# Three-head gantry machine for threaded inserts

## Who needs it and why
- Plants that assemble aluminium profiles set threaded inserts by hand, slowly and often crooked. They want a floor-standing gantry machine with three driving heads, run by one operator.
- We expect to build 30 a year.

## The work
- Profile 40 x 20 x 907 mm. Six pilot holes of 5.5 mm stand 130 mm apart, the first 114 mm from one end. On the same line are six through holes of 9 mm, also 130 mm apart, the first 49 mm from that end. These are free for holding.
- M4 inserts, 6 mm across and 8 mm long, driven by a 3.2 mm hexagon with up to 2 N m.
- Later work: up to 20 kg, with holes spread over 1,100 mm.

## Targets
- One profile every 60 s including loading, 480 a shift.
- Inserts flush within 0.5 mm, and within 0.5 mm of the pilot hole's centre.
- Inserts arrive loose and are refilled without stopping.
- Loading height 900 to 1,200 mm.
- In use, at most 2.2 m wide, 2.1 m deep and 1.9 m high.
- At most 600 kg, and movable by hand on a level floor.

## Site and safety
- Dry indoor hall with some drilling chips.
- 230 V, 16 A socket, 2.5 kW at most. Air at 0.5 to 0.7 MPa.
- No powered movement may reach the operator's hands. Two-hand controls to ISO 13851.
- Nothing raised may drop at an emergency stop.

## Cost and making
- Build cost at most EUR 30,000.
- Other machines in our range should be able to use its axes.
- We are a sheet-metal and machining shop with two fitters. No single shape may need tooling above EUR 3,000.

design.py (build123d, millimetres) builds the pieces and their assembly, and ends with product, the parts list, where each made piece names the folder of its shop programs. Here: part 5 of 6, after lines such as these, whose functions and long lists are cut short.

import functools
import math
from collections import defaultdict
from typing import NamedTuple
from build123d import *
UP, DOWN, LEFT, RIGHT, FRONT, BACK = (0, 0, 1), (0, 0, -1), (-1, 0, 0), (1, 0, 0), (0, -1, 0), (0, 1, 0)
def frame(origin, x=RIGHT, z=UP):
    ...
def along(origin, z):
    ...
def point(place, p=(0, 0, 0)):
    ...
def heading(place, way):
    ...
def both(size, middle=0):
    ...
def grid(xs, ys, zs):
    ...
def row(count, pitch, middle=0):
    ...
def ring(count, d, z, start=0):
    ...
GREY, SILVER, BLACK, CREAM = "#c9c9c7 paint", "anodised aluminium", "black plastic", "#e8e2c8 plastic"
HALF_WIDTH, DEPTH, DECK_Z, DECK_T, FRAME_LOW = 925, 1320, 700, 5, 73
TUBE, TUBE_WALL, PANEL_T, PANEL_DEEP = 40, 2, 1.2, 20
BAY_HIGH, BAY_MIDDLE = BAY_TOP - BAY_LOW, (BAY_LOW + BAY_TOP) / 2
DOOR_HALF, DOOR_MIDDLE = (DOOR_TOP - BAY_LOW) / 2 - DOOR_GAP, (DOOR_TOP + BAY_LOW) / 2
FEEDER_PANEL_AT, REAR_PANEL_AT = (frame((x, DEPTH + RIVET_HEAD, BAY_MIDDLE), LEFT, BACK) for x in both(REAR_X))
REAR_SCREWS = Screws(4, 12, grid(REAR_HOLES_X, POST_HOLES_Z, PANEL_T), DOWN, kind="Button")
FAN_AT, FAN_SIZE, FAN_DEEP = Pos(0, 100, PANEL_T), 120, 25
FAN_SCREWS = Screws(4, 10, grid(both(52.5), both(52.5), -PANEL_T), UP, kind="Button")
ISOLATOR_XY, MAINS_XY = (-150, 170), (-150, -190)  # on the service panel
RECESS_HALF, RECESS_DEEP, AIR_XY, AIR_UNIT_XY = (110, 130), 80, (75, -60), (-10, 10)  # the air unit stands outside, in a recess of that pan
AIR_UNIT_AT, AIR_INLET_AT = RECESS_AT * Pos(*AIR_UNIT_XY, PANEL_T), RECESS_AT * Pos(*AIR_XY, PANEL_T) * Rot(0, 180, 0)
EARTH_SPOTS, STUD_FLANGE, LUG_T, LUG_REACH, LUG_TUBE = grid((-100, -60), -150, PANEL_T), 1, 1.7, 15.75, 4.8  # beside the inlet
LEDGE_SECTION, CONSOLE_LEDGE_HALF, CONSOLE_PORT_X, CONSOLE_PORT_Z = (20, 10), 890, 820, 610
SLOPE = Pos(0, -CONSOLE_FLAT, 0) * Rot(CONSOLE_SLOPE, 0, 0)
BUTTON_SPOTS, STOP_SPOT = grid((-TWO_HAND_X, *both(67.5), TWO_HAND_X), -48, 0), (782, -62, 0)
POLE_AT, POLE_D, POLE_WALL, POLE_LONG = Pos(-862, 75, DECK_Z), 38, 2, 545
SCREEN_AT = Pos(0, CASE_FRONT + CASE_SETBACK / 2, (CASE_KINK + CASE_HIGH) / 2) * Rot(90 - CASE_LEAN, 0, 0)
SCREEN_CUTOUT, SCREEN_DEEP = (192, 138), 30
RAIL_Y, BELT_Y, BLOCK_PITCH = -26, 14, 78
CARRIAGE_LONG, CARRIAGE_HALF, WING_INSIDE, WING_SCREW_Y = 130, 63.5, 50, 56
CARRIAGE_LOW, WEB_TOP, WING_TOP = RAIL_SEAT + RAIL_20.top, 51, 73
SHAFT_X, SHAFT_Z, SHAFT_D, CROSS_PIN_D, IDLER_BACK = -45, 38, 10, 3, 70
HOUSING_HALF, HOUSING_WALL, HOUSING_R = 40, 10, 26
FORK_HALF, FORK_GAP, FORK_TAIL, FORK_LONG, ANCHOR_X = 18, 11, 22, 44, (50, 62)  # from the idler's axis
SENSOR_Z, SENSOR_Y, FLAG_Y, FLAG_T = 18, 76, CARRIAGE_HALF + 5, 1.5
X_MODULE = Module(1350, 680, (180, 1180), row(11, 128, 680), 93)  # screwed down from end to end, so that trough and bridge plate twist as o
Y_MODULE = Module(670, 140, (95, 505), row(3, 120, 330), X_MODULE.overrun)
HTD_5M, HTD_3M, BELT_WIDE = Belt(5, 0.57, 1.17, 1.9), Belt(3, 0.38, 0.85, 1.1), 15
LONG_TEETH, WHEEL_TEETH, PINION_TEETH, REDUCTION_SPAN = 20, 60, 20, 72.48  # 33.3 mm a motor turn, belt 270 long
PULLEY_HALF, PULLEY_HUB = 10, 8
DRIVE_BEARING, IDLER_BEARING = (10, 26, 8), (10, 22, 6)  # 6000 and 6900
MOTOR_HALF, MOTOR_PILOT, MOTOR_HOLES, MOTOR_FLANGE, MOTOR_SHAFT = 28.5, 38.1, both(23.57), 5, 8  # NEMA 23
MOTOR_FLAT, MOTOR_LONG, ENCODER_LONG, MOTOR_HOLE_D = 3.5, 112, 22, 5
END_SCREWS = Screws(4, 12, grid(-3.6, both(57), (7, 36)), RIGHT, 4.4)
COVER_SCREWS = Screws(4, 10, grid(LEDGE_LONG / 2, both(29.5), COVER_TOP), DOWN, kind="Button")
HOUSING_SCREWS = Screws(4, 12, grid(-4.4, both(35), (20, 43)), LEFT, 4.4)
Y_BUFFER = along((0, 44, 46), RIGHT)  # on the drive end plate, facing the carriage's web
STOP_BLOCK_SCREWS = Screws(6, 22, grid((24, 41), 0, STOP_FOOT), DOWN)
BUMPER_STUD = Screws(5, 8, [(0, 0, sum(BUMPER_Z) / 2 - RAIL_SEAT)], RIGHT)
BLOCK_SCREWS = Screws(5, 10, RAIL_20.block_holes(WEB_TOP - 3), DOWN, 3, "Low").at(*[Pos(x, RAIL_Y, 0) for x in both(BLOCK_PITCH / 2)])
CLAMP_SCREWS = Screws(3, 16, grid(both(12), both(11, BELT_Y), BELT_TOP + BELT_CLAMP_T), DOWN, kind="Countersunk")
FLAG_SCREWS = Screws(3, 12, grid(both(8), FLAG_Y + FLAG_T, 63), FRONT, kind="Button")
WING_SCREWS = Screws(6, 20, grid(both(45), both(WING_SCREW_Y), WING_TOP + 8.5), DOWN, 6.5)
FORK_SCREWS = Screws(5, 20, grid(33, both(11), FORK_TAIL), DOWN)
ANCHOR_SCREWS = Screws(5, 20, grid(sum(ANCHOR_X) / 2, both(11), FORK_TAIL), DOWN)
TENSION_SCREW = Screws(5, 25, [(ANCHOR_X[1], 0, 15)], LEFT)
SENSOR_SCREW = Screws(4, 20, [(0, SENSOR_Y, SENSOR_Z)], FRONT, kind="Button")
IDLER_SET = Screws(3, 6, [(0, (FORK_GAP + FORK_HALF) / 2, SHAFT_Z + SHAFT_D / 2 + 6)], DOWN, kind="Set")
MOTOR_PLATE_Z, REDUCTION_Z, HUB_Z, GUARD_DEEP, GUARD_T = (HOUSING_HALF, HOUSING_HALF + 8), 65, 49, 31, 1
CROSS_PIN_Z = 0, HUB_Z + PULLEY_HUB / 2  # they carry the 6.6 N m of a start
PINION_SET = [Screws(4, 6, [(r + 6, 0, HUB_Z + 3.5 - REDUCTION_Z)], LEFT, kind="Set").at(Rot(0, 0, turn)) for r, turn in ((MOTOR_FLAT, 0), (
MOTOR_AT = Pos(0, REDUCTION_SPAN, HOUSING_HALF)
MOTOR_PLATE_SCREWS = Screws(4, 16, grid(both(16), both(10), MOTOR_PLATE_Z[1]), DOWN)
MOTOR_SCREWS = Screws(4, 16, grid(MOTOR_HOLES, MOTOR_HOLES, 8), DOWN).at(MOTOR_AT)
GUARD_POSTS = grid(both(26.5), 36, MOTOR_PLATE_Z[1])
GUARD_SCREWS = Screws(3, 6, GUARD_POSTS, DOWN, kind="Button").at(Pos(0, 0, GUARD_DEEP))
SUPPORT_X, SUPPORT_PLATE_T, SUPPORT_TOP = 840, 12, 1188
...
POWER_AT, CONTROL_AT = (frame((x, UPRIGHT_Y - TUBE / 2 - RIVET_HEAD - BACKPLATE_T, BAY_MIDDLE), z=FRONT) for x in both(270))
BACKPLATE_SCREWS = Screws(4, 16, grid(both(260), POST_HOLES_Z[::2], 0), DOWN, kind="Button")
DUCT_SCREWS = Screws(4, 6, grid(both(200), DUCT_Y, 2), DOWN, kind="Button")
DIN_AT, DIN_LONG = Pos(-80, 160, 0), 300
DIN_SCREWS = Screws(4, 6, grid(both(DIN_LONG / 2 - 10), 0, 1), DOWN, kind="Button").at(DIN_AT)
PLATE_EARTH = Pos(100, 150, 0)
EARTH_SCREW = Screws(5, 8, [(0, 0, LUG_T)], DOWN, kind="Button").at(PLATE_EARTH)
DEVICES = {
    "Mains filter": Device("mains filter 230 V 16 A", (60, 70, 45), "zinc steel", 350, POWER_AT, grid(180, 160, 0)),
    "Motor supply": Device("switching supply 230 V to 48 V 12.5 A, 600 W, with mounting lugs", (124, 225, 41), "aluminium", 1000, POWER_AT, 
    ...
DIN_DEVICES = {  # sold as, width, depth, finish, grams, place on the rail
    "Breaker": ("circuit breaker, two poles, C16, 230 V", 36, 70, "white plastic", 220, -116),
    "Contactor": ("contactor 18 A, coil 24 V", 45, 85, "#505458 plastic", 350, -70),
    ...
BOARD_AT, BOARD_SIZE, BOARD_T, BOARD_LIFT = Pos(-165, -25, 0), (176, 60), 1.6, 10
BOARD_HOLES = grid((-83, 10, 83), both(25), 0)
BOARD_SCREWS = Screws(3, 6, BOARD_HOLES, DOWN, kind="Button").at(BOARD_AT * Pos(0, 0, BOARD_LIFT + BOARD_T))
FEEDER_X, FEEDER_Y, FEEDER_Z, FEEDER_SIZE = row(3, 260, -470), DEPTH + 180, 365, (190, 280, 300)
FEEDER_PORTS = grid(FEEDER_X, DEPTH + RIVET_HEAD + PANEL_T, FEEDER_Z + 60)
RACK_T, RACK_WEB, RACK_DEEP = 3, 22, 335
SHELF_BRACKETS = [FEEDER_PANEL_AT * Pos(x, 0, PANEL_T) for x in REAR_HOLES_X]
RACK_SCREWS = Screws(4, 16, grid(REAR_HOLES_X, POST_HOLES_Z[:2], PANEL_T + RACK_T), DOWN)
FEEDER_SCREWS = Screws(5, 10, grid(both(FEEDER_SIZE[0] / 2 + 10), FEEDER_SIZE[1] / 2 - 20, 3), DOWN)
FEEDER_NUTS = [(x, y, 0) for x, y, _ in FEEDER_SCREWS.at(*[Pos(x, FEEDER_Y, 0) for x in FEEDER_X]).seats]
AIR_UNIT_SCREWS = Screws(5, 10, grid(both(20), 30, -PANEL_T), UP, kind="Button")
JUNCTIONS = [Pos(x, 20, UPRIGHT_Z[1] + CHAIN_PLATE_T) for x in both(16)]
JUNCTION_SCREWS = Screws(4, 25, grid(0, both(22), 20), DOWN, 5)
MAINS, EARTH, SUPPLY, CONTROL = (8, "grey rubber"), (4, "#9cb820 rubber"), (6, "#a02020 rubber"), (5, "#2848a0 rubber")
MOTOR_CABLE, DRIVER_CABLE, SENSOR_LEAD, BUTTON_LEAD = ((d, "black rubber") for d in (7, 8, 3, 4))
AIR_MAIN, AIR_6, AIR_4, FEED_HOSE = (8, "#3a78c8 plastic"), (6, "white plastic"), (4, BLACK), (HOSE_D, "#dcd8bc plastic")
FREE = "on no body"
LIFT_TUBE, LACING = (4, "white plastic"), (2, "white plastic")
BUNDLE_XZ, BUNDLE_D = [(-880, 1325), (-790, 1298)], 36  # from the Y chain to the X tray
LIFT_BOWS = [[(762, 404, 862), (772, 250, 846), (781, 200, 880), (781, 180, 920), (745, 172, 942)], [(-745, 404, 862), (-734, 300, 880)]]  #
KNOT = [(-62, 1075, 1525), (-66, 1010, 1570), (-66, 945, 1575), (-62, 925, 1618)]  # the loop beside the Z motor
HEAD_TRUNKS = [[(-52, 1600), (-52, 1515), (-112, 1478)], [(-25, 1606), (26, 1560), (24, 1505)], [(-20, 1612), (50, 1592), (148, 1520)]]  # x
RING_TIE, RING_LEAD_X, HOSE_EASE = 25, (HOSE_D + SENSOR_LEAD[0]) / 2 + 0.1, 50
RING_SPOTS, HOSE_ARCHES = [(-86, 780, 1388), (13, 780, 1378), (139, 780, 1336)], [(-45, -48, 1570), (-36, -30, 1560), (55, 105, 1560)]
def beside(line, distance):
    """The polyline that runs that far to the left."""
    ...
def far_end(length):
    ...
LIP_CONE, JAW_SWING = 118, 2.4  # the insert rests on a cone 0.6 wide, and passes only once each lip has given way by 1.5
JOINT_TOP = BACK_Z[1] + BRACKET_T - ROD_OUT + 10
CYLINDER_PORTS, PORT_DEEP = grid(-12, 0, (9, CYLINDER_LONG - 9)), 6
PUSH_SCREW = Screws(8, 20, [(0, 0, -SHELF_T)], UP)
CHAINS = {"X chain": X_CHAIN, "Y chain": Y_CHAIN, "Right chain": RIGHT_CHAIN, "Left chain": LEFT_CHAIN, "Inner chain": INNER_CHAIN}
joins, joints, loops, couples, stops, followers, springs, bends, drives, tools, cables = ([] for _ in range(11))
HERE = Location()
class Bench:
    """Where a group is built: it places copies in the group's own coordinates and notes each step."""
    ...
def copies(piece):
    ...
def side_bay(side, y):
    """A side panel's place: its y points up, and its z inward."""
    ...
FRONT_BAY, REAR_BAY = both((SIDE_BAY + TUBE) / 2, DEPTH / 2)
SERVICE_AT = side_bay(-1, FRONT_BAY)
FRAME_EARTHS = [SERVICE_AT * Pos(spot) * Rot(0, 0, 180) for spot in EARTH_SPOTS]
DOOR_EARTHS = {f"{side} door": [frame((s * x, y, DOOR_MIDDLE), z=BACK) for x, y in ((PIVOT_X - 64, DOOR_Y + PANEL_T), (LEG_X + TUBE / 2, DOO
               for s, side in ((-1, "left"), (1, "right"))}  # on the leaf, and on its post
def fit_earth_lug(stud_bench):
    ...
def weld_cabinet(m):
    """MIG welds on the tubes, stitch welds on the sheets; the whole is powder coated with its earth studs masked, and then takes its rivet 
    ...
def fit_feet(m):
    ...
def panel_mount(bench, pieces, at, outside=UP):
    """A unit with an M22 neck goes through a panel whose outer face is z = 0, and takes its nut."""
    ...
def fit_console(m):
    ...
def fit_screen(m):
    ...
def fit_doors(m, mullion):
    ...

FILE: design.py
def fit_rear_panels(m):
    m.on(REAR_PANEL_AT).put("Rear panel")
    m.screw(REAR_SCREWS.at(REAR_PANEL_AT))
    m.on(FEEDER_PANEL_AT).put("Feeder panel")
    m.screw(REAR_SCREWS._replace(seats=REAR_SCREWS.seats[2::3]).at(FEEDER_PANEL_AT))
    m.unit([("Panel grommet", along(port, BACK)) for port in FEEDER_PORTS], BACK)


def fit_feeders(m):
    rack = m.aside("feeder shelf")
    shelf = rack.put("Feeder shelf", Pos(0, 0, FEEDER_Z))
    for at, way in zip(SHELF_BRACKETS, (RIGHT, LEFT)):
        rack.put("Shelf bracket", at, way, weld=shelf)  # MIG stitches
    for x, y, _ in FEEDER_NUTS:
        rack.put("Clinch nut", along((x, y, FEEDER_Z - RACK_T), DOWN), DOWN, press=shelf)
    m.fit(rack, BACK)
    m.screw(RACK_SCREWS.at(FEEDER_PANEL_AT))
    for x in FEEDER_X:
        feeder = m.on(Pos(x, FEEDER_Y, FEEDER_Z))
        feeder.put("Feeder")
        feeder.screw(FEEDER_SCREWS)


def build_idler(bench, name):
    turning = f"{name} idler"
    axle = frame((0, 0, SHAFT_Z), z=BACK)
    wheel = bench.aside(f"{name} idler wheel", axle, turning)
    idler = wheel.put("Idler pulley")
    wheel.put("Idler spacer", Pos(0, 0, IDLER_BEARING[2] - PULLEY_HALF), body=bench.body)
    for z, way in ((-PULLEY_HALF, DOWN), (PULLEY_HALF - IDLER_BEARING[2], UP)):
        _, outer = wheel.bearing("Idler bearing", Pos(0, 0, z), bench.body, turning, way)
        joins.append([outer, idler, "press"])
    bench.put("Idler fork")
    bench.fit(wheel)
    bench.unit([("Shim ring", axle * Pos(0, 0, z)) for z in (-FORK_GAP, PULLEY_HALF)])
    bench.put("Idler pin", axle * Pos(0, 0, -FORK_HALF), BACK)
    bench.screw(IDLER_SET)
    bench.joint(turning, "hinge", turning, (0, 0, SHAFT_Z), BACK)
    return idler


def build_drive_end(bench, shaft_body, guard_side):
    """Housing, bearings, shaft and the long belt's pulley."""
    shaft = bench.on(frame((SHAFT_X, 0, SHAFT_Z), z=(0, guard_side, 0)), shaft_body)
    long_pulley = bench.on(frame((SHAFT_X, BELT_Y, SHAFT_Z), z=BACK), shaft_body)
    housing = bench.put("Drive housing")
    inner_rings = []
    for z, way in ((-HOUSING_HALF, DOWN), (HOUSING_HALF - DRIVE_BEARING[2], UP)):
        inner, outer = shaft.bearing("Shaft bearing", Pos(0, 0, z), shaft_body, bench.body, way)
        joins.append([outer, housing, "press"])
        inner_rings.append(inner)
    driver = long_pulley.put("Drive pulley", way=RIGHT)
    axle = shaft.put("Drive shaft", way=DOWN, glue=inner_rings)  # medium retaining compound
    shaft.put("Cross pin", along((0, 0, CROSS_PIN_Z[0]), RIGHT), RIGHT, press=[axle, driver])
    bench.put("Drive end plate", way=RIGHT)
    bench.screw(HOUSING_SCREWS)
    return axle, driver

def build_reduction(bench, name, axle, guard_side, motor_side):
    """Motor, 3:1 belt and guard. The sides are +1 or -1 along the module's y and z."""
    shaft_body, rotor_body = f"{name} shaft", f"{name} rotor"
    centre, outward = (SHAFT_X, 0, SHAFT_Z), (0, guard_side, 0)
    shaft = bench.on(frame(centre, z=outward), shaft_body)
    side = bench.on(frame(centre, (-guard_side * motor_side, 0, 0), outward))
    side.put("Motor plate")
    side.screw(MOTOR_PLATE_SCREWS)
    motor, rotor, _ = side.unit([("Axis motor", MOTOR_AT), ("Axis rotor", MOTOR_AT, rotor_body), ("Axis encoder", MOTOR_AT)], DOWN)
    for x, way in zip(MOTOR_HOLES, (LEFT, RIGHT)):
        side.step([side.copy("Motor nut", MOTOR_AT * frame(p, z=DOWN)) for p in grid(x, MOTOR_HOLES, -MOTOR_FLANGE)], way, 12)
    side.screw(MOTOR_SCREWS)
    shaft.put("Shaft spacer", Pos(0, 0, HOUSING_HALF))
    wheel = shaft.put("Reduction pulley", Pos(0, 0, REDUCTION_Z))
    shaft.put("Cross pin", along((0, 0, CROSS_PIN_Z[1]), RIGHT), LEFT, press=[axle, wheel])
    rotor_end = side.on(Pos(0, REDUCTION_SPAN, REDUCTION_Z), rotor_body)
    pinion = rotor_end.put("Motor pulley")
    for screw in PINION_SET:
        rotor_end.screw(screw)
    belt = side.put("Reduction belt", Pos(0, 0, REDUCTION_Z) * Rot(0, 0, 90), "wound")  # slipped over both pulleys while the motor is slid in
    side.unit([("Guard standoff", Pos(p) * Rot(0, 0, 30)) for p in GUARD_POSTS])
    side.put("Belt guard", Pos(0, 0, MOTOR_PLATE_Z[1] + GUARD_DEEP) * Rot(0, 180, 0))
    side.screw(GUARD_SCREWS)
    bench.joint(shaft_body, "hinge", shaft_body, centre, BACK)
    bench.joint(rotor_body, "hinge", rotor_body, (SHAFT_X, 0, SHAFT_Z + motor_side * REDUCTION_SPAN), BACK)
    couples.append({"follows": rotor_body, "drive": shaft_body, "ratio": WHEEL_TEETH / PINION_TEETH, "between": [pinion, wheel], "belt": belt})
    return [motor, rotor]


def build_belt_module(bench, axis, module, moving, guard_side, motor_side):
    """One belt module of the X or Y axis. Gives its motor's case and rotor."""
    name, rider = bench.name, bench.on(Pos(module.stands, 0, 0), moving)
    bench.put(f"{axis} trough")
    bench.guide(axis, module.rail, module.rail_screws, both(BLOCK_PITCH / 2, module.stands - sum(module.travel) / 2), moving)
    for at in module.stop_blocks if module is X_MODULE else module.stop_blocks[1:]:
        bench.put("Stop block", at)
        bench.screw(STOP_BLOCK_SCREWS.at(at))
        bench.on(at).put("Bumper", frame(BUMPER_STUD.seats[0], BACK, LEFT), LEFT)
    rider.put("Carriage")
    rider.screw(BLOCK_SCREWS)
    tensioner = bench.aside(f"{name} tensioner", module.idler)
    idler = build_idler(tensioner, name)
    bench.fit(tensioner)
    bench.put("Tension block", module.idler)
    for screws in (ANCHOR_SCREWS, TENSION_SCREW, FORK_SCREWS):
        bench.screw(screws.at(module.idler))
    drive_end = bench.aside(f"{name} drive end")
    axle, driver = build_drive_end(drive_end, f"{name} shaft", guard_side)
    if module is Y_MODULE:
        drive_end.put("Buffer", Y_BUFFER, RIGHT)
    bench.fit(drive_end, LEFT)
    bench.screw(END_SCREWS)
    motor = build_reduction(bench, name, axle, guard_side, motor_side)
    belt = bench.put(f"{axis} belt", frame((SHAFT_X, BELT_Y, SHAFT_Z), z=FRONT), "threaded")
    clamp = rider.put("Belt clamp")
    rider.screw(CLAMP_SCREWS)
    bench.put("End plate", far_end(module.length), RIGHT)
    bench.screw(END_SCREWS.at(far_end(module.length)))
    bench.put(f"{axis} cover")
    bench.screw(COVER_SCREWS.at(HERE, far_end(module.length)))
    fit_sensors(bench, rider, module.sensors, Rot(0, 0, 90 + 90 * guard_side))
    couples.append({"follows": f"{name} shaft", "drive": axis.lower(), "ratio": 360 / (LONG_TEETH * HTD_5M.pitch), "between": [driver, clamp], "belt": belt})
    couples.append({"follows": f"{name} idler", "drive": f"{name} shaft", "ratio": 1, "between": [idler, driver], "belt": belt})
    return motor


def fit_sensors(bench, rider, xs, side):
    spots = [Pos(x, 0, 0) * side for x in xs]
    rider.on(side).unit([("Flag spacer", along((x, CARRIAGE_HALF, z), BACK)) for x, _, z in FLAG_SCREWS.seats], BACK)
    rider.on(side).put("Sensor flag", way=BACK)
    rider.screw(FLAG_SCREWS.at(side))
    bench.unit([("Limit sensor", at) for at in spots], DOWN)
    bench.screw(SENSOR_SCREW.at(*spots))


def build_gantry(machine):
    for side, at in zip(("left", "right"), SUPPORTS):
        support = machine.aside(f"{side} support", at)
        base = support.put("Support base")
        columns = [support.put("Column", Pos(0, y - SUPPORT_Y, SUPPORT_PLATE_T), weld=base) for y in COLUMN_Y]  # MIG fillets
        support.put("Support cap", Pos(0, 0, SUPPORT_TOP - DECK_Z), weld=columns)
        machine.fit(support)
        machine.screw(SUPPORT_SCREWS.at(at))
    y_motors = []
    for side, at, outward in zip(("left", "right"), Y_MODULES, (-1, 1)):
        module = machine.aside(f"{side} y", at)
        y_motors.append(build_belt_module(module, "Y", Y_MODULE, "bridge", outward, -1))
        machine.fit(module)
        machine.screw(Y_MODULE.foot_screws(SUPPORT_PLATE_T, 25).at(at))
    bridge = machine.on(BRIDGE_AT, "bridge")
    bridge.put("Bridge plate")
    machine.screw(WING_SCREWS.at(*[at * Pos(Y_MODULE.stands, 0, 0) for at in Y_MODULES]), "bridge")
    module = bridge.aside("x", X_ON_BRIDGE)
    x_motor = build_belt_module(module, "X", X_MODULE, "saddle", -1, 1)
    bridge.fit(module)
    bridge.screw(X_FOOT_SCREWS)
    machine.on(Y_MODULES[0]).joint("y", "slide", "bridge", (Y_MODULE.stands, RAIL_Y, CARRIAGE_LOW), RIGHT, range=[x - Y_MODULE.stands for x in Y_MODULE.travel])
    module.joint("x", "slide", "saddle", (X_MODULE.stands, RAIL_Y, CARRIAGE_LOW), RIGHT, range=[x - X_MODULE.stands for x in X_MODULE.travel])
    # A motor gives 1.3 N m running and 2.2 N m from rest: through 3:1 and a pulley of radius 15.9 at 92% that is 225 and 380 N.
    # At X's top speed about 100 N are left.
    drives.append({"joint": "y", "by": y_motors[0], "rated": 2 * 225, "peak": 2 * 380, "speed": 300})  # both motors run in step, and the left one is named for both
    drives.append({"joint": "x", "by": x_motor, "rated": 225, "peak": 380, "speed": 800})


def build_z_module(z):
    slide, screw = z.on(body="z slide"), z.on(SCREW_AXIS, "z screw")
    z.put("Z trough")
    for rail in Z_RAILS:
        z.guide("Z", rail, Z_RAIL_SCREWS.at(rail), [x - rail.position.X for x in Z_BLOCKS], "z slide")
    rider = slide.aside("z carriage")
    spindle, ball_nut = rider.unit([("Ball screw", SCREW_AXIS, "z screw"), ("Ball nut",)])
    rider.step([rider.copy("Nut block")], LEFT, 220)
    rider.screw(NUT_SCREWS)
    rider.put("Z carriage")
    rider.screw(NUT_BLOCK_SCREWS)
    z.fit(rider)
    slide.screw(Z_BLOCK_SCREWS)
    top = z.aside("z top end")
    plate = top.put("Bearing plate")
    top.unit([("Short buffer", at) for at in Z_TOP_BUFFERS], RIGHT)
    z.fit(top, LEFT)
    z.screw(BEARING_PLATE_SCREWS)
    for k in (2, 1):
        inner, outer = screw.bearing("Thrust bearing", Pos(0, 0, BEARING_PLATE_T - k * THRUST_BEARING[2]), "z screw", z.body, UP)
        joins.extend([[inner, spindle, "press"], [outer, plate, "press"]])
    screw.put("Screw lock nut", Pos(0, 0, BEARING_PLATE_T))
    inner, _ = screw.bearing("Shaft bearing", Pos(0, 0, SCREW_END), "z screw", z.body, DOWN)
    joins.append([inner, spindle, "press"])
    low = z.aside("z low end", far_end(Z_LONG))
    low.put("Z end plate")
    low.unit([("Buffer", at) for at in Z_LOW_BUFFERS], RIGHT)
    z.fit(low, RIGHT)
    z.screw(END_SCREWS.at(far_end(Z_LONG)))
    z.put("Motor mount", way=LEFT)
    z.screw(MOUNT_SCREWS)
    coupling = screw.put("Coupling", Pos(0, 0, 29), clamp=spindle)
    motor_at = Z_MOTOR_AT * Rot(180, 0, 0)
    motor, rotor, *_ = z.unit([("Z motor", motor_at), ("Z rotor", motor_at, "z screw"), ("Z brake", motor_at), ("Z encoder", motor_at)], LEFT)
    joins.append([coupling, rotor, "clamp"])
    z.screw(Z_MOTOR_SCREWS)
    z.put("Z cover")
    z.screw(COVER_SCREWS.at(HERE, far_end(Z_LONG)))
    fit_sensors(z, slide.on(Pos(Z_FLAG, 0, 0)), Z_SENSORS, Rot(0, 0, 180))
    z.joint("z", "slide", "z slide", (Z_BLOCKS[0], 0, CARRIAGE_LOW), RIGHT, range=[0, Z_TRAVEL])
    z.joint("z screw", "hinge", "z screw", (0, 0, SCREW_Z), LEFT)
    couples.append({"follows": "z screw", "drive": "z", "ratio": 360 / SCREW_LEAD, "between": [spindle, ball_nut], "unit": True})
    # 0.7 N m running and 1.1 N m from rest, on a lead of 10 at 90%
    drives.append({"joint": "z", "by": [motor, rotor], "rated": 395, "peak": 620, "speed": 200, "brake": True})


def build_driver(bench, n):
    """Gear motor, floating bit and case on their shelf and slide."""
    spindle, bit_body = f"spindle {n}", f"bit {n}"
    motor = bench.unit([("Driver motor",), ("Driver output", HERE, spindle)])
    bench.put("Bit holder", way=DOWN, body=spindle)
    bench.screw(HOLDER_SET, spindle)
    bench.dowel(BASE_DOWELS, bench.put("Driver base", way=DOWN))
    bench.screw(GEAR_SCREWS)
    bench.put("Driver case")
    shelf = bench.put("Driver shelf", way=DOWN)
    bench.screw(CASE_LOW_SCREWS)
    bench.put("Driver cap")
    bench.screw(CASE_TOP_SCREWS)
    bench.dowel(SHELF_DOWELS, shelf)
    bench.put("Driver slide")
    bench.screw(SHELF_SCREWS)
    spring = bench.put("Bit spring", Pos(0, 0, BIT_TOP), DOWN, spindle)
    pin = bench.put("Thrust pin", Pos(0, 0, BIT_TOP), DOWN, bit_body)
    bit = bench.put("Bit", way=DOWN, body=bit_body)
    joins.append([pin, bit, "rests"])
    detent = bench.put("Bit detent", along((0, -3.3, DETENT_Z), FRONT), FRONT, spindle)
    bench.joint(spindle, "hinge", spindle, (0, 0, GEAR_Z), DOWN)
    bench.joint(bit_body, "slide", bit_body, (0, 0, DETENT_Z), UP, on=spindle, range=[0, BIT_FLOAT])
    stops.extend({"joint": bit_body, "at": end, "between": pair} for end, pair in ((0, [bit, detent]), (BIT_FLOAT, [pin, motor[1]])))
    springs.append({"copy": spring, "from": [spindle, point(bench.place, (0, 0, OUTPUT_END))], "to": [bit_body, point(bench.place, (0, 0, BIT_TOP))]})
    drives.append({"joint": spindle, "by": motor, "rated": 1.1, "peak": 5, "speed": 3900})  # with this bit the controller stops at 2.5 N m
    tools.append({"on": bit, "at": point(bench.place, (0, 0, BIT_TIP)), "payload_kg": 0.01})  # a head carries one insert
    return shelf


def build_nose(bench, n):
    """An insert is blown down the branch and waits on the jaws' lips, which the ring keeps shut."""
    nose = bench.put("Nose")
    bench.put("Guide bush", Pos(0, 0, NOSE_TOP), glue=nose)  # retaining compound
    bench.on(BRANCH).put("Feed tube", Pos(0, 0, -SOCKET_DEEP), glue=nose)
    jaws = []
    for side, turn in (("right", 0), ("left", 180)):
        half, body = bench.on(Rot(0, 0, turn)), f"{side} jaw {n}"
        jaws.append(half.put("Jaw", way=RIGHT, body=body))
        half.put("Jaw pin", along((JAW_PIN[0], 0, JAW_PIN[1]), BACK), BACK, press=nose)
        half.joint(body, "hinge", body, (JAW_PIN[0], 0, JAW_PIN[1]), FRONT, range=[0, JAW_SWING])
        stops.append({"joint": body, "at": 0, "between": [jaws[-1], nose]})
    elastic = bench.put("Jaw ring", Pos(0, 0, JAW_RING_Z), DOWN)
    bends.extend([elastic, jaw] for jaw in jaws)
    for joint, jaw in zip(joints[-2:], jaws):
        joint["holds_by"] = [elastic, jaw]
    arm = bench.aside(f"nose arm {n}")
    holder = arm.put("Nose arm")
    for pins in (NOSE_DOWELS, ARM_DOWELS):
        arm.dowel(pins, holder)
    bench.fit(arm)
    bench.screw(NOSE_SCREWS)
    bench.put("Nose carrier", way=BACK)
    bench.screw(ARM_SCREWS)


def build_head(head, n, plate):
    """The cylinder lowers driver and nose together until the nose stops; the bit then goes on through the jaws."""
    driver_body, nose_body = f"head {n}", f"nose {n}"
    moving = head.on(body=driver_body)
    head.dowel(BACK_DOWELS, plate)
    back = head.put("Head back", way=FRONT)
    head.screw(BACK_SCREWS)
    head.dowel(RAIL_DOWELS, back)
    head.guide("Head", HEAD_RAIL, HEAD_RAIL_SCREWS, [DRIVER_BLOCK_Z - HEAD_RAIL.position.Z], driver_body, HEAD_RAIL_LONG + 50)
    nose_block = head.put("Head block", HEAD_RAIL * Pos(NOSE_BLOCK_Z - HEAD_RAIL.position.Z, 0, 0), DOWN, nose_body)
    stop = head.put("Nose stop", way=FRONT)
    head.screw(STOP_SCREWS)
    nose = head.aside(nose_body, body=nose_body)
    build_nose(nose, n)
    head.fit(nose, FRONT)
    head.screw(CARRIER_SCREWS, nose_body)
    spring = head.put("Nose spring", Pos(0, TIE_Y, SPRING_SEAT), body=nose_body)
    driver = moving.aside(f"driver {n}")
    shelf = build_driver(driver, n)
    head.fit(driver, [(0, 0, 30), (0, -200, 0)])
    moving.screw(SLIDE_SCREWS)
    tie = head.put("Tie rod", Pos(0, TIE_Y, SPRING_SEAT), body=nose_body)
    moving.put("Driver plug", Pos(0, PLUG_Y, DRIVER_TOP))
    ram = head.aside(f"cylinder {n}")
    mount = Pos(*ROD_XY, BACK_Z[1] + BRACKET_T)
    ram.put("Cylinder bracket")
    barrel, piston, _ = ram.unit([("Head cylinder", mount), ("Head piston", mount, driver_body), ("Stroke adjuster", mount)])
    ram.put("Panel nut", Pos(*ROD_XY, BACK_Z[1] - 5), DOWN)
    ram.unit([("Throttle", mount * frame(port, BACK, LEFT)) for port in CYLINDER_PORTS], LEFT)
    ram.put("Floating joint", Pos(*ROD_XY, JOINT_TOP), DOWN, driver_body)
    ram.put("Push rod", Pos(*ROD_XY, SHELF_T), DOWN, driver_body)
    for piece, z in zip(("Depth sensor", "Reed switch"), REED_Z):
        ram.put(piece, mount * Pos(0, 0, z), "opened", clamp=barrel)
    head.fit(ram)
    head.screw(BRACKET_SCREWS)
    moving.screw(PUSH_SCREW.at(Pos(*ROD_XY, SHELF_T)))
    head.joint(driver_body, "slide", driver_body, (0, BLOCK_Y, DRIVER_BLOCK_Z), DOWN, range=[0, HEAD_STROKE])
    moving.joint(nose_body, "slide", nose_body, (0, BLOCK_Y, NOSE_BLOCK_Z), UP, range=[0, HEAD_STROKE - NOSE_STROKE])
    followers.append({"joint": nose_body, "between": [nose_block, stop], "toward": -1})
    stops.append({"joint": nose_body, "at": 0, "between": [tie, shelf]})
    springs.append({"copy": spring, "from": [nose_body, point(head.place, (0, TIE_Y, SPRING_SEAT))], "to": [driver_body, point(head.place, (0, TIE_Y, SPRING_POCKET[1]))]})
    drives.append({"joint": driver_body, "by": [barrel, piston], "rated": 130, "peak": 157, "speed": 300})  # pull and push at 5 bar


def build_carriage(machine):
    saddle = machine.aside("saddle", SADDLE_AT, "saddle")
    saddle.put("Saddle")
    saddle.unit([("Gusset", at) for at in GUSSETS])
    saddle.screw(GUSSET_FOOT_SCREWS.at(*GUSSETS))
    saddle.put("Saddle upright", way=FRONT)
    saddle.screw(UPRIGHT_SCREWS)
    saddle.screw(GUSSET_FACE_SCREWS.at(*GUSSETS))
    z = machine.aside("z module", Z_AT, "saddle")
    build_z_module(z)
    saddle.fit(z, FRONT)
    saddle.screw(Z_FOOT_SCREWS.at(SADDLE_AT.inverse() * Z_AT))
    machine.fit(saddle)
    machine.screw(WING_SCREWS.at(SADDLE_AT * Pos(0, 0, -WING_TOP)), "saddle")
    slide = machine.on(Z_AT, "z slide")
    plate = slide.put("Head plate")
    slide.screw(HEAD_PLATE_SCREWS)
    for n, at in enumerate(HEADS, 1):
        build_head(machine.on(at, "z slide"), n, plate)


def mirror_screws(s):
    return s._replace(seats=[(-x, y, z) for x, y, z in s.seats], way=(-s.way[0], *s.way[1:]))


def weld_shuttle_frame(bench):
    z, beams = DECK_Z + LEG_HIGH - TUBE / 2, []
    for y in PORTAL_Y:
        beams.append(bench.put("Portal beam", frame((0, y, z), z=BACK), weld=bearers if beams else []))
        if len(beams) == 1:
            bearers = [bench.put("Rail bearer", Pos(x, SHUTTLE_DEEP / 2, z) * ACROSS, weld=beams[0]) for x in TABLE_RAILS]
        for s in (-1, 1):
            leg = bench.put("Portal leg", frame((s * OUTER_RAIL_X, y, DECK_Z + LEG_HIGH / 2), UP, (0, -s, 0)), DOWN, weld=beams[-1])
            bench.put("Tube plug", Pos(s * OUTER_RAIL_X, y, DECK_Z), DOWN, weld=leg)
    bench.put("Shuttle bed", Pos(0, 0, BED_Z), weld=beams + bearers)


def fit_clamp(clamp, name):
    link, plunger = f"{name} link", f"{name} plunger"
    base, lever, *_, ram, tip = clamp.unit([("Clamp base",), ("Clamp lever", HERE, name), ("Clamp grip", HERE, name), ("Clamp link", HERE, link),
                                            ("Clamp plunger", HERE, plunger), ("Clamp tip", HERE, plunger)])
    joins.append([tip, ram, "glue"])  # it comes bonded
    clamp.screw(CLAMP_BASE_SCREWS)
    clamp.joint(name, "hinge", name, (0, 0, CLAMP_PIVOT), LEFT, range=[0, 90], holds_by=[base, lever])
    clamp.joint(link, "hinge", link, CRANK_PIN, LEFT, on=name)
    clamp.joint(plunger, "slide", plunger, WRIST_PIN, FRONT)
    loops.append({"between": [link, plunger], "at": point(clamp.place, WRIST_PIN), "axis": heading(clamp.place, LEFT)})
    stops.extend({"joint": name, "at": end, "between": [lever, base]} for end in (0, 90))


def build_fixture(bench, name, loaded):
    bench.put("Beam foot")
    if not loaded:
        bench.put("Fixture junction")
        bench.screw(FIXTURE_BOX_SCREW)
    bench.unit([(piece, Pos(x, y, 0)) for piece, x in zip(("Left rib", "Right rib"), RIB_X) for y in RIB_Y])
    bench.put("Cross rib")
    bench.dowel(BEAM_DOWELS, bench.put("Beam top"), UP)
    for screws in BEAM_SCREWS:
        bench.screw(screws)
    bench.unit([("Knob bush", Pos(x, WORK_Y, BEAM_TOP)) for x in KNOB_X] if loaded else [("Locating pin", Pos(KNOB_X[0], WORK_Y, BEAM_TOP))])
    bench.put("Part sensor", PART_SENSOR_AT)
    bench.put("Sensor nut", Pos(*point(PART_SENSOR_AT)[:2], BEAM_TOP))
    for piece, nest in NESTS.items():
        bench.unit([(piece, spot) for spot in nest.spots])
        bench.screw(nest.screws.at(*nest.spots))
    fit_clamp(bench.on(CLAMP_AT), name)
    bench.put("Lever switch", LEVER_SWITCH_AT)
    bench.screw(LEVER_SWITCH_SCREWS.at(LEVER_SWITCH_AT))
    if not loaded:  # the inner fixture holds by its clamp and a pin: knobs would not pass under the raised table
        bench.put("Cable clip", CLIP_AT)
        bench.screw(CLIP_SCREW.at(CLIP_AT))
    else:
        bench.put("Workpiece", Pos(0, WORK_Y, WORK_TOP))
        bench.unit([("Clamp pad", Pos(x, WORK_Y, WORK_TOP)) for x in KNOB_X])
        bench.unit([("Star knob", Pos(x, WORK_Y, WORK_TOP + PAD_HIGH)) for x in KNOB_X])

def build_shuttle(m):
    stand = m.aside("shuttle frame")
    weld_shuttle_frame(stand)
    m.fit(stand)
    m.screw(LEG_SCREWS, path=[(0, 0, -200)])
    outer, inner = m.on(body="shuttle"), m.on(INNER_AT, "inner table")
    for x, rail in TABLE_RAILS.items():
        blocks, body = (TABLE_BLOCKS, outer.body) if abs(x) == OUTER_RAIL_X else ([INNER_AT.position.Y + y for y in INNER_BLOCKS], inner.body)
        m.guide("Table", rail, TABLE_RAIL_SCREWS.at(rail), [y - TABLE_RAIL_Y for y in blocks], body)
    for at, body, y, way in zip(RODLESS, (inner.body, outer.body), (INNER_AT.position.Y, TABLE_Y), (FRONT, BACK)):
        slider = (at.position.X, y, RUNNER_TOP)
        cylinder = m.unit([("Rodless cylinder", at), ("Rodless slider", Pos(slider), body)])
        m.screw(RODLESS_SCREWS.at(at))
        for port in RODLESS_PORTS:
            m.on(at * port).put("Throttle knob")
        for damper in DAMPERS:
            m.on(at * damper).put("End damper")
        m.joint(body, "slide", body, slider, way, range=[0, SHUTTLE_STROKE], after={"lift": LIFT_STROKE, "rear clamp": 90})
        drives.append({"joint": body, "by": cylinder, "rated": 200, "peak": 245, "speed": 300})
    flip = Pos(0, 0, RUNNER_Z + RUNNER_TOP) * Rot(0, 180, 0)
    tie = outer.aside("tie bar", Pos(0, *TIE_BAR_YZ))
    bar = tie.put("Tie bar")
    for s in (-1, 1):
        tie.put("Tie plug", along((s * RUNNER_X[1], 0, 0), (-s, 0, 0)), (s, 0, 0), weld=bar)
    for s, lift in zip((1, -1), LIFTS):
        sided, out = mirror_screws if s < 0 else lambda screws: screws, (s, 0, 0)
        runner = outer.put("Runner", flip if s < 0 else HERE)
        outer.screw(sided(RUNNER_SCREWS))
        outer.put("Hanger", Pos(s * HANGER_X, 0, 0), out)
        outer.screw(sided(HANGER_SCREWS.at(Pos(HANGER_X, 0, 0))))
        if s > 0:
            outer.dowel(LINK_PIN, runner)
            outer.fit(tie, [(-1400, 0, 0)])
        outer.screw(sided(TIE_BAR_SCREW.at(Pos(HANGER_X, 0, 0))))
        ram = outer.unit([("Lift cylinder", lift), ("Lift ram", lift, "outer table")], out)
        outer.screw(LIFT_TOP_SCREWS.at(lift))
        outer.screw(LIFT_LOW_SCREWS.at(lift))
        outer.unit([("Lift check", frame(point(lift, port), BACK, out)) for port in LIFT_PORTS], out)
        outer.put("Right chain arm" if s > 0 else "Left chain arm", Pos(0, CHAIN_ARM_Y, 0) * Rot(0, 0, 90 - 90 * s), out)
        outer.screw(sided(ARM_BRACKET_SCREWS.at(Pos(HANGER_X, 0, 0))))
    outer.put("Drive link")
    outer.screw(LINK_SCREWS)
    outer.joint("lift", "slide", "outer table", (0, LIFT_Y, TABLE_Z), UP, range=[0, LIFT_STROKE])
    drives.append({"joint": "lift", "by": ram, "rated": 2 * 320, "peak": 2 * 400, "speed": 150})  # both cylinders on one valve; the left one is named for both
    risers = [Pos(x, 0, 0) for x in both(INNER_RAIL_X)]
    inner.unit([("Riser", at) for at in risers])
    inner.dowel(DOG_PIN, inner.put("Drive dog"))
    inner.screw(DOG_SCREWS)
    plate = inner.aside("inner plate")
    inner_table = plate.put("Inner table")
    plate.put("Inner chain arm", way=DOWN)
    plate.screw(INNER_HANGER_SCREWS)
    inner.fit(plate)
    inner.screw(RISER_SCREWS.at(*risers))
    top = m.on(Pos(0, TABLE_Y, TABLE_Z), "outer table")
    outer_table = top.put("Outer table")
    m.screw(OUTER_SCREWS.at(*LIFTS), top.body)
    for table, copy, clamp in ((top, outer_table, "front clamp"), (inner, inner_table, "rear clamp")):
        build_fixture(table.on(Pos(0, 0, TABLE_T)), clamp, loaded=table is top)
        tools.append({"on": copy, "at": point(table.place, (0, WORK_Y, TABLE_T + WORK_TOP)), "payload_kg": 20})


def fit_chains(m):
    m.put("Y tray", Y_CHAIN.place, LEFT)
    m.screw(Y_TRAY_SCREWS)
    bridge, saddle = m.on(BRIDGE_AT, "bridge"), m.on(SADDLE_AT, "saddle")
    bridge.put("Y chain bracket")
    bridge.screw(Y_BRACKET_SCREWS)
    bridge.put("X tray", way=BACK)
    bridge.screw(X_TRAY_SCREWS)
    saddle.put("Chain plate")
    saddle.screw(GUSSET_HEAD_SCREWS.at(*GUSSETS))
    saddle.put("Hose grommet", Pos(*HOSE_GUIDE, UPRIGHT_Z[1] + CHAIN_PLATE_T))
    saddle.unit(list(zip(("Sensor junction", "Air junction"), JUNCTIONS)))
    saddle.screw(JUNCTION_SCREWS.at(*JUNCTIONS))
    for (name, chain), way_in in zip(CHAINS.items(), (BACK, LEFT, RIGHT, LEFT, FRONT)):
        fixed, moving = chain.bodies
        m.unit([(f"{name} fixed run", chain.place, fixed), (f"{name} moving run", chain.place, moving)], [(0, 0, 3 if chain in LOW_CHAINS else 25), tuple(1100 * v for v in way_in)])
        screws = chain.fixed_screws._replace(length=8 if chain in LOW_CHAINS else 12).at(chain.place)
        m.screw(screws, fixed, [(0, 0, 35), Vector(way_in) * 1100 - (6 * chain.port, 0, 0)])  # driven from above while the chain lies unrolled
        if chain not in LOW_CHAINS:
            m.step([m.copy("Tray nut", along((x, y, z - CHAIN_FOOT - TRAY_T), DOWN), fixed) for x, y, z in screws.seats], DOWN, 20)
        m.screw(chain.moving_screws.at(chain.place), moving)


def fit_controls(m):
    for at in FRAME_EARTHS:
        fit_earth_lug(m.on(at))
    for piece, place, aside in (("Power backplate", POWER_AT, -60), ("Control backplate", CONTROL_AT, 60)):
        plate = m.aside(piece.lower(), place)
        plate.put(piece)
        for name, device in DEVICES.items():
            if device.plate is place:
                plate.unit([(name, at) for at in device.places])
                plate.screw(device.screws.at(*device.places))
        if place is POWER_AT:
            rail = plate.put("Mounting rail", DIN_AT)
            plate.screw(DIN_SCREWS)
            for name, (*_, x) in reversed(DIN_DEVICES.items()):
                plate.put(name, DIN_AT * Pos(x, 0, 0), [(-DIN_LONG, 0, 0)], clamp=rail)
            plate.put("Earth lug", PLATE_EARTH)
            plate.screw(EARTH_SCREW)
        else:
            plate.unit([("Board standoff", BOARD_AT * Pos(p)) for p in BOARD_HOLES])
            plate.put("Valve board", BOARD_AT * Pos(0, 0, BOARD_LIFT))
            plate.screw(BOARD_SCREWS)
        plate.put("Wiring duct")
        plate.screw(DUCT_SCREWS)
        through_door = [(0, -140, 0), (aside, 0, DOOR_MIDDLE - BAY_MIDDLE), (0, -700, 0)]
        m.fit(plate, through_door)
        m.screw(BACKPLATE_SCREWS.at(place), path=through_door)
    for side, piece in ((-1, "Cabinet fan"), (1, "Inlet filter")):
        vent = m.on(side_bay(side, REAR_BAY) * FAN_AT)
        vent.put(piece)
        vent.screw(FAN_SCREWS)
    for piece, at in (("Isolator", Pos(*ISOLATOR_XY, 0)), ("Mains inlet", Pos(*MAINS_XY, 0)), ("Air inlet", AIR_INLET_AT)):
        panel_mount(m, [piece], SERVICE_AT * at, DOWN)
    air = m.on(SERVICE_AT * AIR_UNIT_AT)
    air.put("Air unit")
    air.screw(AIR_UNIT_SCREWS)


def fit_grommets(m):
    m.unit([("Deck grommet", Pos(x, y, DECK_Z)) for x, y in DECK_PORTS])
    z = DECK_Z + SUPPORT_PLATE_T + COLUMN_PORT_Z
    m.step([m.copy("Column grommet", along((x + dx, y + COLUMN[1] / 2, z), BACK)) for x, y, dx in grid(both(SUPPORT_X), COLUMN_Y, COLUMN_PORTS)], BACK, 30)


def lead(kind, *way, ease=None):
    """A cable through these corners, which it rounds. A body's name holds for the corners after it; FREE ones find their own place."""
    (d, finish), body, corners, through = kind, "frame", [], []
    for item in way:
        if isinstance(item, str):
            body = item
        else:
            corners.append((body, Vector(*item)))
    for k, ((from_body, a), (to_body, b)) in enumerate(zip(corners, corners[1:])):
        run, first, last = (b - a).normalized(), k == 0, k == len(corners) - 2
        reach = min(ease or 4 * d, (b - a).length / (1.1 if first or last else 2))
        start, end = a + run * (0 if first else reach), b - run * (0 if last else reach)
        spots = [(from_body, start), (to_body, end)] if (end - start).length > 0.5 else [(to_body, end)]
        through += [[name, [round(v, 2) for v in p], [round(v, 4) for v in run]] for name, p in spots if name != FREE]
    cables.append({"d": d, "finish": finish, "through": through})


def lace(body, start, end, share, d):
    """A cable tie round a bundle, that far from its start to its end; its head is left off"""
    run = Vector(*end) - Vector(*start)
    loop = [point(along(Vector(*start) + run * share, run), p) for p in ring(8, d, 0)]
    lead(LACING, body, *loop, loop[0])


def from_lug(at, seat_z=STUD_FLANGE, rise=30):
    return [point(at, (0, -y, z)) for y, z in ((LUG_REACH, seat_z + LUG_TUBE / 2), (32, seat_z + LUG_TUBE / 2), (50, rise))]


def terminal(name, k=0, aside=0):
    """From a unit's terminal to the cable's own lane in the duct."""
    lane_y, z = row(5, 6, DUCT_Y)[len(cables) % 5], row(4, 9, 26)[len(cables) % 4]
    if name in DEVICES:
        device = DEVICES[name]
        plate, (x, y, _) = device.plate, point(device.places[k], (0, device.size[1] / 2 + 2, 0))
    elif name in DIN_DEVICES:
        plate, (x, y, _) = POWER_AT, point(DIN_AT, (DIN_DEVICES[name][-1], -41, 0))
    elif name == "Earth lug":
        return [*from_lug(POWER_AT * PLATE_EARTH, 0, z), point(POWER_AT, (PLATE_EARTH.position.X, lane_y, z))]
    else:
        plate, (x, y, z) = CONTROL_AT, point(BOARD_AT, (0, BOARD_SIZE[1] / 2 - 1, BOARD_LIFT + 5))
    x = round(x / SLOT_PITCH + aside) * SLOT_PITCH
    return [point(plate, (x, y, z)), point(plate, (x, lane_y, z))]


def out_of_duct(side, *unit):
    """The same, and on through the duct's left or right end."""
    start, (x, y, z) = terminal(*unit)
    return [start, (x, y, z), (side * (570 + 8 * (len(cables) % 11)), y, z)]


def through_chain(chain, across=0, up=0):
    (fixed, moving), (lower, upper) = chain.bodies, map(len, chain.runs)
    corners = [point(chain.place, (x, across, z)) for x, z in beside(chain.pins, up)]
    resting = lower + sum(x > -0.001 for x, _ in chain.pins[lower:-upper])
    return [fixed, *corners[:resting], FREE, *corners[resting:-upper], moving, *corners[-upper:]]


def roll_chains():
    for chain in CHAINS.values():
        lower, upper = map(len, chain.runs)
        for across in row(4, (chain.wide - chain.thick) / 3):
            fixed, *way = through_chain(chain, across)
            lead((chain.thick, BLACK), fixed, *way[lower - 1:len(way) - upper + 1])


def through_column(x, y, dx=0, dz=0):
    """Up through the deck and the column, and out at the grommet."""
    z = DECK_Z + SUPPORT_PLATE_T + COLUMN_PORT_Z + dz
    return [(x + dx, y - 7 - dz, 560), (x + dx, y - 7 - dz, z), (x + dx, y + 65, z)]


def wire_cabinet():
    def link(kind, source, load):
        lead(kind, *terminal(*source), *reversed(terminal(*load)))

    def service(xy, z, aside=0):
        return [point(SERVICE_AT, (xy[0] + aside, xy[1], depth)) for depth in (z, 95)]

    lead(MAINS, *service(MAINS_XY, 26, -4), *reversed(service(ISOLATOR_XY, 50, -5)))
    lead(MAINS, *out_of_duct(-1, "Breaker"), *reversed(service(ISOLATOR_XY, 50, 5)))
    lead(EARTH, *from_lug(FRAME_EARTHS[0]), *reversed(service(MAINS_XY, 26, 5)))
    lead(EARTH, *out_of_duct(-1, "Terminal row", 0, 2), *reversed(from_lug(FRAME_EARTHS[1])))
    for door, (on_leaf, on_post) in DOOR_EARTHS.items():
        lead(EARTH, door, *from_lug(on_leaf), point(on_leaf, (0, -100, 45)), "frame", point(on_post, (0, -100, 45)), *reversed(from_lug(on_post)))
    link(EARTH, ["Earth lug"], ["Terminal row", 0, 2])
    link(MAINS, ["Breaker"], ["Mains filter", 0, 1])
    link(MAINS, ["Mains filter", 0, -1], ["Terminal row", 0, 1])
    for load in ("Control supply", "Contactor"):
        link(MAINS, ["Terminal row"], [load])
    for load in (["Motor supply", 0, -1], *[["Driver controller", k, -1] for k in range(3)]):
        link(MAINS, ["Contactor"], load)
    for k in range(4):
        link(SUPPLY, ["Motor supply", 0, 1], ["Stepper drive", k])
        link(CONTROL, ["Motion controller", 0, -4], ["Stepper drive", k])
    link(SUPPLY, ["Control supply"], ["Terminal row", 0, -1])
    for load in (["Motion controller", 0, -3], ["Safety relay"], ["Two-hand relay"], ["Valve board", 0, -3]):
        link(SUPPLY, ["Terminal row", 0, -1], load)
    for load in ("Contactor", "Dump valve", "Motion controller"):
        link(CONTROL, ["Safety relay"], [load])
    link(SUPPLY, ["Safety relay"], ["Stepper drive", 3])  # 24 V for the Z brake
    for load in (["Valve board", 0, -3], ["Motion controller"]):
        link(CONTROL, ["Two-hand relay"], load)
    for load in (["Valve board", 0, -1], *[["Driver controller", k] for k in range(3)]):
        link(CONTROL, ["Motion controller", 0, -2], load)
    link(SUPPLY, ["Valve board", 0, 2], ["Valve manifold", 0, -3])
    link(AIR_MAIN, ["Dump valve", 0, 1], ["Valve manifold", 0, -4])
    unit, inlet = SERVICE_AT * AIR_UNIT_AT, SERVICE_AT * AIR_INLET_AT
    lead(AIR_MAIN, *[point(unit, (x, 30, 26)) for x in (40, AIR_XY[0] - AIR_UNIT_XY[0])], *[point(inlet, (0, 0, z)) for z in (-55, 0)])
    lead(AIR_MAIN, *out_of_duct(-1, "Dump valve", 0, -1), *[point(inlet, (0, 0, z)) for z in (80, 18)])
    lead(BUTTON_LEAD, *out_of_duct(-1, "Terminal row", 0, -2), *[point(side_bay(-1, REAR_BAY) * FAN_AT, (-56, -40, z)) for z in (80, FAN_DEEP)])
    sources = (SUPPLY, ["Terminal row", 0, -2]), (CONTROL, ["Motion controller", 0, -1]), (AIR_6, ["Valve manifold", 0, -2])
    for x, y, z in FEEDER_PORTS:
        for (kind, source), (dx, dz, _) in zip(sources, ring(3, 9, 0)):
            lead(kind, *out_of_duct(-1, *source), (-600, 680, z + dz), (x + dx, y - 200, z + dz), (x + dx, FEEDER_Y - FEEDER_SIZE[1] / 2, z + dz))


def wire_panels():
    controller, relay, two_hand = ["Motion controller", 0, 1], ["Safety relay"], ["Two-hand relay"]
    for spot, deep, source in [*zip(BUTTON_SPOTS, [42] * 4, (two_hand, relay, controller, two_hand)), (STOP_SPOT, 50, relay)]:
        side, z = math.copysign(1, spot[0]), row(3, 5, CONSOLE_PORT_Z)[len(cables) % 3]
        x, y, top = point(Pos(0, 0, DECK_Z) * SLOPE * Pos(spot), (0, 0, -deep))
        lead(BUTTON_LEAD, *out_of_duct(side, *source), (side * CONSOLE_PORT_X, 300, z), (side * CONSOLE_PORT_X, y, z), (x, y, z), (x, y, top))
    socket = [point(POLE_AT * Pos(0, 0, POLE_LONG) * SCREEN_AT, (0, -y, -SCREEN_DEEP / 2)) for y in (90, SCREEN_CUTOUT[1] / 2 - 0.5)]
    lead(SUPPLY, *out_of_duct(-1, "Motion controller", 0, 2), *[point(POLE_AT, p) for p in ((10, 230, -130), (0, 0, -130), (0, 0, POLE_LONG + 20))], *socket)


def wire_shuttle():
    def into(chain, across, in_port=None):
        ahead, aside = in_port or (0, across)
        port = [point(chain.place, (ahead - chain.lower - 60, chain.port + aside, z)) for z in (-110, chain.thick / 2 + 8)]
        return [*port, point(chain.place, (-chain.lower - 26, across, chain.thick / 2 + 2)), *through_chain(chain, across), point(chain.place, (-chain.upper - 74, across, chain.top + chain.thick / 2))]

    for side, chain, lift, bow in zip((1, -1), LOW_CHAINS, LIFTS, LIFT_BOWS):
        tubes = [(LIFT_TUBE, "Valve manifold", point(lift * Pos(8, 0, 0), port), 17) for port in LIFT_PORTS]
        switches = SENSOR_LEAD, "Motion controller", point(lift, (12, 0, LIFT_Z[0] + 110)), LIFT_LONG / 2
        for across, (kind, source, (x, y, z), back) in zip(row(3, 4.4), [*tubes, switches]):
            lead(kind, *out_of_duct(side, source, 0, 4), *into(chain, across), *[(u, v + across, w + across / 2) for u, v, w in bow], (x + side * 10, y + 80, z), (x, y + back, z))
    outer, inner = (table * Pos(0, 0, TABLE_T) for table in (Pos(0, TABLE_Y, TABLE_Z), INNER_AT))
    gap, rear, low = sum(RIB_X) / 2, BEAM_HALF_DEEP + 8, BEAM_FOOT_T + 4
    tail, switch = point(PART_SENSOR_AT, (0, 0, -PART_SENSOR_LONG)), point(LEVER_SWITCH_AT, (LEVER_SWITCH[0] / 2, 0, 3))
    from_sensor = [tail, (*tail[:2], low), (gap, WORK_Y, low), (gap, rear, low)]
    from_switch = [switch, (switch[0] + 25, *switch[1:]), (switch[0] + 50, rear + 4, switch[2]), (switch[0] + 100, rear + 4, low)]
    for across, way in zip((9, 13), (from_sensor, from_switch)):
        on_table = [point(outer, p) for p in (*way, *grid((way[-1][0] + 60, OUTER_HALF + 16), way[-1][1], 2))]
        bow = [(u + across / 2, v + across, w) for u, v, w in LIFT_BOWS[0][:-1]]
        lead(SENSOR_LEAD, *out_of_duct(1, "Motion controller", 0, 3), *into(RIGHT_CHAIN, across, (-5, across - 9)), *bow[:2], FREE, *bow[2:], "outer table", *reversed(on_table))
    x, y, z = point(Pos(0, 15, -9), FIXTURE_BOX_SCREW.seats[0])
    clip, end = point(CLIP_AT, (0, 0, CLIP_R)), BEAM_HALF + 10
    for way in ([*from_sensor, (x - 5, rear, low), (x - 5, y, low)],
                [switch, (clip[0], switch[1], clip[2]), (clip[0], y - 20, clip[2]), (end, y - 20, clip[2]), (end, y - 20, z), (x + 9, y - 20, z)]):
        lead(SENSOR_LEAD, "inner table", *[point(inner, p) for p in way])
    edge = TABLE_HALF_DEEP + 19
    trunk = [(INNER_CHAIN.place.position.X, edge, -TABLE_T / 2), (x, edge, -TABLE_T / 2), (x, edge, z), (x, y, z)]
    lead(SENSOR_LEAD, *out_of_duct(-1, "Motion controller", 0, 3), *into(INNER_CHAIN, 0), *[point(inner, p) for p in trunk])
    lanes = iter(ring(4, 10, 0, 45))
    for cylinder, x in zip(RODLESS, both(8, RODLESS_PORT[0])):
        socket = [point(cylinder, (22, RODLESS_LONG + y, z)) for y, z in ((155, -69), (60, -64), (30, 20), (0, 20))]
        lead(SENSOR_LEAD, *out_of_duct(1, "Motion controller", 0, 4), (600, 700, 570), *grid(x, RODLESS_PORT[1], (570, 742)), (socket[0][0], 790, 742), *socket)
        for port in RODLESS_PORTS:
            (x, y, z), (dx, dy, _) = point(cylinder * port, (18, 0, 8)), next(lanes)
            rising = [(RODLESS_PORT[0] + dx, RODLESS_PORT[1] + dy, high) for high in (580, 730 + dy)]
            lead(AIR_6, *out_of_duct(1, "Valve manifold", 0, 3), (600, 700, 580), *rising, (x, 790, 730 + dy), (x, 745, 810), (x, y + 60, 815), (x, y + 30, BED_Z + 8), (x, y, BED_Z + 12), (x, y, z))


def pipe_lift_checks():
    """Each lift check is opened by the line of the cylinder's other port. Called last, as the cables' lanes go by their number."""
    _, branch, pilot = CHECK_ENDS
    for s, lift in zip((1, -1), LIFTS):
        low, high = (frame(point(lift, port), BACK, (s, 0, 0)) for port in LIFT_PORTS)
        for back, source, target in ((37, low, high), (47, high, low)):
            lead(LIFT_TUBE, "shuttle", *[point(source, (x, 0, branch)) for x in (17, back)], *[point(target, (x, 0, pilot)) for x in (back, 17)])


def wire_y_axis():
    for k, (side, module) in enumerate(zip((-1, 1), Y_MODULES)):
        port = side * (SUPPORT_X + COLUMN_PORTS[0])
        x, y, z = point(module, (SHAFT_X, side * (HOUSING_HALF - MOTOR_LONG - 8), SHAFT_Z - REDUCTION_SPAN - MOTOR_HALF - 12))
        lead(MOTOR_CABLE, *out_of_duct(side, "Stepper drive", k), *through_column(port, COLUMN_Y[1], 0, -4), (x, y - 55, z + 6), (x, y - 10, z + 6))
        for dx, sensor in zip(row(3, 4), Y_MODULE.sensors):
            x, y, z = point(module, (sensor, -side * (SENSOR_Y - 4), 8))
            lead(SENSOR_LEAD, *out_of_duct(side, "Motion controller", 0, 3), *through_column(port, COLUMN_Y[1], dx, 4), (x, 1185, z - 26 + dx), (x, y, z - 26 + dx), (x, y, z))


def wire_bridge():
    """Thick cables lie on the outer side of both chains, tubes and sensor leads on the inner."""
    bundle = iter(ring(15, 24, 0))

    def to_bridge(source, column, port, in_port, across, up):
        x, z = Y_CHAIN.place.position.X + across, Y_CHAIN.place.position.Z + Y_CHAIN.thick / 2
        leaving = through_column(COLUMN_PORTS[port] - SUPPORT_X, COLUMN_Y[column], *in_port[:2])
        passing = [] if column else [(x + 10, 1030, leaving[-1][2])]
        rising = [(x, Y_TRAY[1] + 45 - up, high) for high in (leaving[-1][2], z + up)]
        return [*out_of_duct(-1, *source), *leaving, *passing, *rising, *through_chain(Y_CHAIN, across, up), (x, 1185, z + Y_CHAIN.top - up)]

    def to_tray(*lane):
        (dy, dz, _), (across, up), (_, y, z) = next(bundle), lane[-2:], point(X_CHAIN.place, (0, 0, X_CHAIN.thick / 2))
        return [*to_bridge(*lane), *[(u, y + dy, w + dz) for u, w in BUNDLE_XZ], (X_TRAY[0] + 60, y - across, z + up)]

    def to_saddle(x, *lane):
        across, up = lane[-2:]
        _, y, z = point(X_CHAIN.place, (0, -across, X_CHAIN.top + X_CHAIN.thick / 2 - up))
        return [*to_tray(*lane), *through_chain(X_CHAIN, -across, up), (x, y, z)]

    thick, thin, trio = row(6, 8.5), row(9, 5), ring(3, 9.5, 0, 90)
    x, y, z = point(BRIDGE_AT * X_ON_BRIDGE, (SHAFT_X, MOTOR_LONG + 16 - HOUSING_HALF, SHAFT_Z + REDUCTION_SPAN + MOTOR_HALF + 6))
    lead(MOTOR_CABLE, *to_bridge(["Stepper drive", 2], 1, 0, trio[0], thick[0], -4), (-890, y + 35, 1376), (x, y + 45, z - 8), (x, y, z))
    x, y, z = point(Z_AT * Z_MOTOR_AT, (-MOTOR_HALF - 12, 0, Z_MOTOR_LONG + 16))
    lead(MOTOR_CABLE, *to_saddle(x, ["Stepper drive", 3], 1, 0, trio[1], thick[4], -4), (x, y + 70, z), (x, y, z))
    sensor_box, air_box = (SADDLE_AT * at * Pos(0, 0, 12) for at in JUNCTIONS)
    lead(MOTOR_CABLE, *to_saddle(sensor_box.position.X, ["Motion controller", 0, 4], 1, 0, trio[2], thick[5], -4), point(sensor_box, (0, 32, 0)))
    for in_port, across, sensor in zip(ring(3, 3.6, 0), thin, X_MODULE.sensors):
        x, y, z = point(BRIDGE_AT * X_ON_BRIDGE, (sensor, SENSOR_Y - 3, 8))
        lead(SENSOR_LEAD, *to_tray(["Motion controller", 0, 3], 0, 1, in_port, -across, 5), (-560, y, z - 16), (x, y, z - 16), (x, y, z))
    sockets = grid(row(3, 8), 32, both(5))
    for in_port, across, socket in zip(ring(6, 12, 0), thin, sockets):
        lead(AIR_4, *to_saddle(point(air_box, socket)[0], ["Valve manifold", 0, 1], 0, 1, in_port, across, 5), point(air_box, socket))
    for sensor in Z_SENSORS:
        x, y, z = point(Z_AT, (sensor, -SENSOR_Y, 12))
        lead(SENSOR_LEAD, "saddle", point(sensor_box, (-8, -32, 0)), (-30, 1060, 1515), (x - 14, 1040, 1490), (x - 14, y, z), (x, y, z))
    for share in (0.1, 0.55, 1):
        lace("bridge", *[(u, X_CHAIN.place.position.Y, w) for u, w in BUNDLE_XZ], share, BUNDLE_D)
    for start, end in zip(KNOT[1:], KNOT[2:]):
        lace("saddle", start, end, 0.5, BUNDLE_D)
    strands = iter(ring(18, 22, 0))
    for k, (head, trunk) in enumerate(zip(HEADS, HEAD_TRUNKS)):
        def to_head(y, corners=3):
            dx, dz, _ = next(strands)
            return [*[(u + dx, v + dz, w + dz) for u, v, w in KNOT], "z slide", *[(u + dx / 4, y, w + dz / 4) for u, w in trunk[:corners]]]

        x, y, z = point(head, (0, PLUG_Y, DRIVER_TOP + 78))
        lead(DRIVER_CABLE, *to_saddle(KNOT[0][0], ["Driver controller", k, 1], 0, 0, trio[k], thick[k + 1], -4), *to_head(y), f"head {k + 1}", (x, y, z + 18), (x, y, z))
        lead(CONTROL, f"head {k + 1}", *[point(head, (0, PLUG_Y, high)) for high in (DRIVER_TOP - CAP_T, GEAR_Z + GEAR_LONG)])
        mount = head * Pos(*ROD_XY, BACK_Z[1] + BRACKET_T)
        for j, (port, reed) in enumerate(zip(CYLINDER_PORTS, REED_Z)):
            u, _, w = sockets[2 * k + j]
            for kind, box, end in ((AIR_4, air_box, (port[0] - 8, 17, port[2])), (SENSOR_LEAD, sensor_box, (0, 16, reed))):
                lead(kind, "saddle", point(box, (u, -32, w)), point(box, (u, -46, w)), *to_head(915, 3 - j), point(mount * Pos(0, 20, 0), end), point(mount, end), ease=25)
        lead(SENSOR_LEAD, "saddle", point(sensor_box, (4 * k, -32, 0)), point(sensor_box, (4 * k, -46, 0)), *to_head(825, 2 + k // 2), f"nose {k + 1}",
             *[point(ring_place(k), (RING_LEAD_X, 0, RING_TIE + z)) for z in (40, 5)], ease=40)


def ring_place(k):
    """A ring sensor hangs on the straight length of hose over the nose."""
    rising = (Vector(RING_SPOTS[k]) - Vector(*point(HEADS[k] * BRANCH, (0, 0, HOSE_STRAIGHT)))).normalized()
    return frame(RING_SPOTS[k], Vector(BACK).cross(rising), rising)

def fit_feed_hoses(m):
    """Each hangs in a loop behind its feeder, which gives what the farthest corner takes. The blow is throttled to about 5 m/s."""
    for k, (feeder, head, (behind, before, high)) in enumerate(zip(FEEDER_X, HEADS, HOSE_ARCHES)):
        outlet, strand, (dx, dy, _) = (feeder, FEEDER_Y + FEEDER_SIZE[1] / 2 + 15, FEEDER_Z + 50), (k - 1) * HOSE_D, ring(3, 12, 0, 150)[k]
        loop = [(feeder + x, outlet[1] + 60, z) for x, z in ((0, outlet[2]), (0, 150), (130, 150), (130, 720))]
        guide = [point(SADDLE_AT * Pos(dx, dy, UPRIGHT_Z[1]), (*HOSE_GUIDE, z)) for z in both(60)]
        lead(FEED_HOSE, outlet, *loop, (-435 + strand, 1400, 900), (-385 + strand, 1330, 1010), (-290 + strand, 1330, 1150),
             "saddle", (-170 + strand, 1330, 1270), *guide, (behind, 1150, 1610), (behind, 930, 1605), "z slide", (before, 815, high),
             f"nose {k + 1}", point(ring_place(k), (0, 0, RING_TIE + HOSE_EASE)), point(head * BRANCH, (0, 0, HOSE_STRAIGHT)), point(head * BRANCH), ease=HOSE_EASE)
        m.put("Hose tie", head * BRANCH * Pos(0, 0, 7), "tied", f"nose {k + 1}")
        sensor = m.put("Ring sensor", ring_place(k), FRONT, f"nose {k + 1}")
        m.put("Lead tie", ring_place(k) * Pos(SENSOR_LEAD[0] / 2, 0, RING_TIE), "tied", f"nose {k + 1}", tie=sensor)


if __name__ == "__main__":
    machine = Bench("machine")
    mullion = weld_cabinet(machine)
    fit_feet(machine)
    build_shuttle(machine)
    build_gantry(machine)
    fit_grommets(machine)
    build_carriage(machine)
    fit_chains(machine)
    fit_screen(machine)
    fit_controls(machine)
    fit_console(machine)
    roll_chains()
    wire_cabinet()
    wire_panels()
    wire_shuttle()
    wire_y_axis()
    wire_bridge()
    fit_feed_hoses(machine)
    pipe_lift_checks()
    fit_doors(machine, mullion)
    fit_rear_panels(machine)
    fit_feeders(machine)

    assembly = Compound(children=[
        *copies("Rear tube"),  # Rear tube
        *copies("Side tube"),  # Side tube
        *copies("Door sill"),  # Door sill
        *copies("Joist"),  # Joist
        *copies("Toe tube"),  # Toe tube
        *copies("Return tube"),  # Return tube
        *copies("Post"),  # Post
        *copies("Drilled post"),  # Drilled post
        *copies("Foot plate"),  # Foot plate
        *copies("Cabinet floor"),  # Cabinet floor
        *copies("Front tube"),  # Front tube
        *copies("Door lintel"),  # Door lintel
        *copies("Deck"),  # Deck
        *copies("Deck pad"),  # Deck pad
        *copies("Left leg cover"),  # Left leg cover
        *copies("Service panel"),  # Service panel
        *copies("Vent panel"),  # Vent panel
        *copies("Right leg cover"),  # Right leg cover
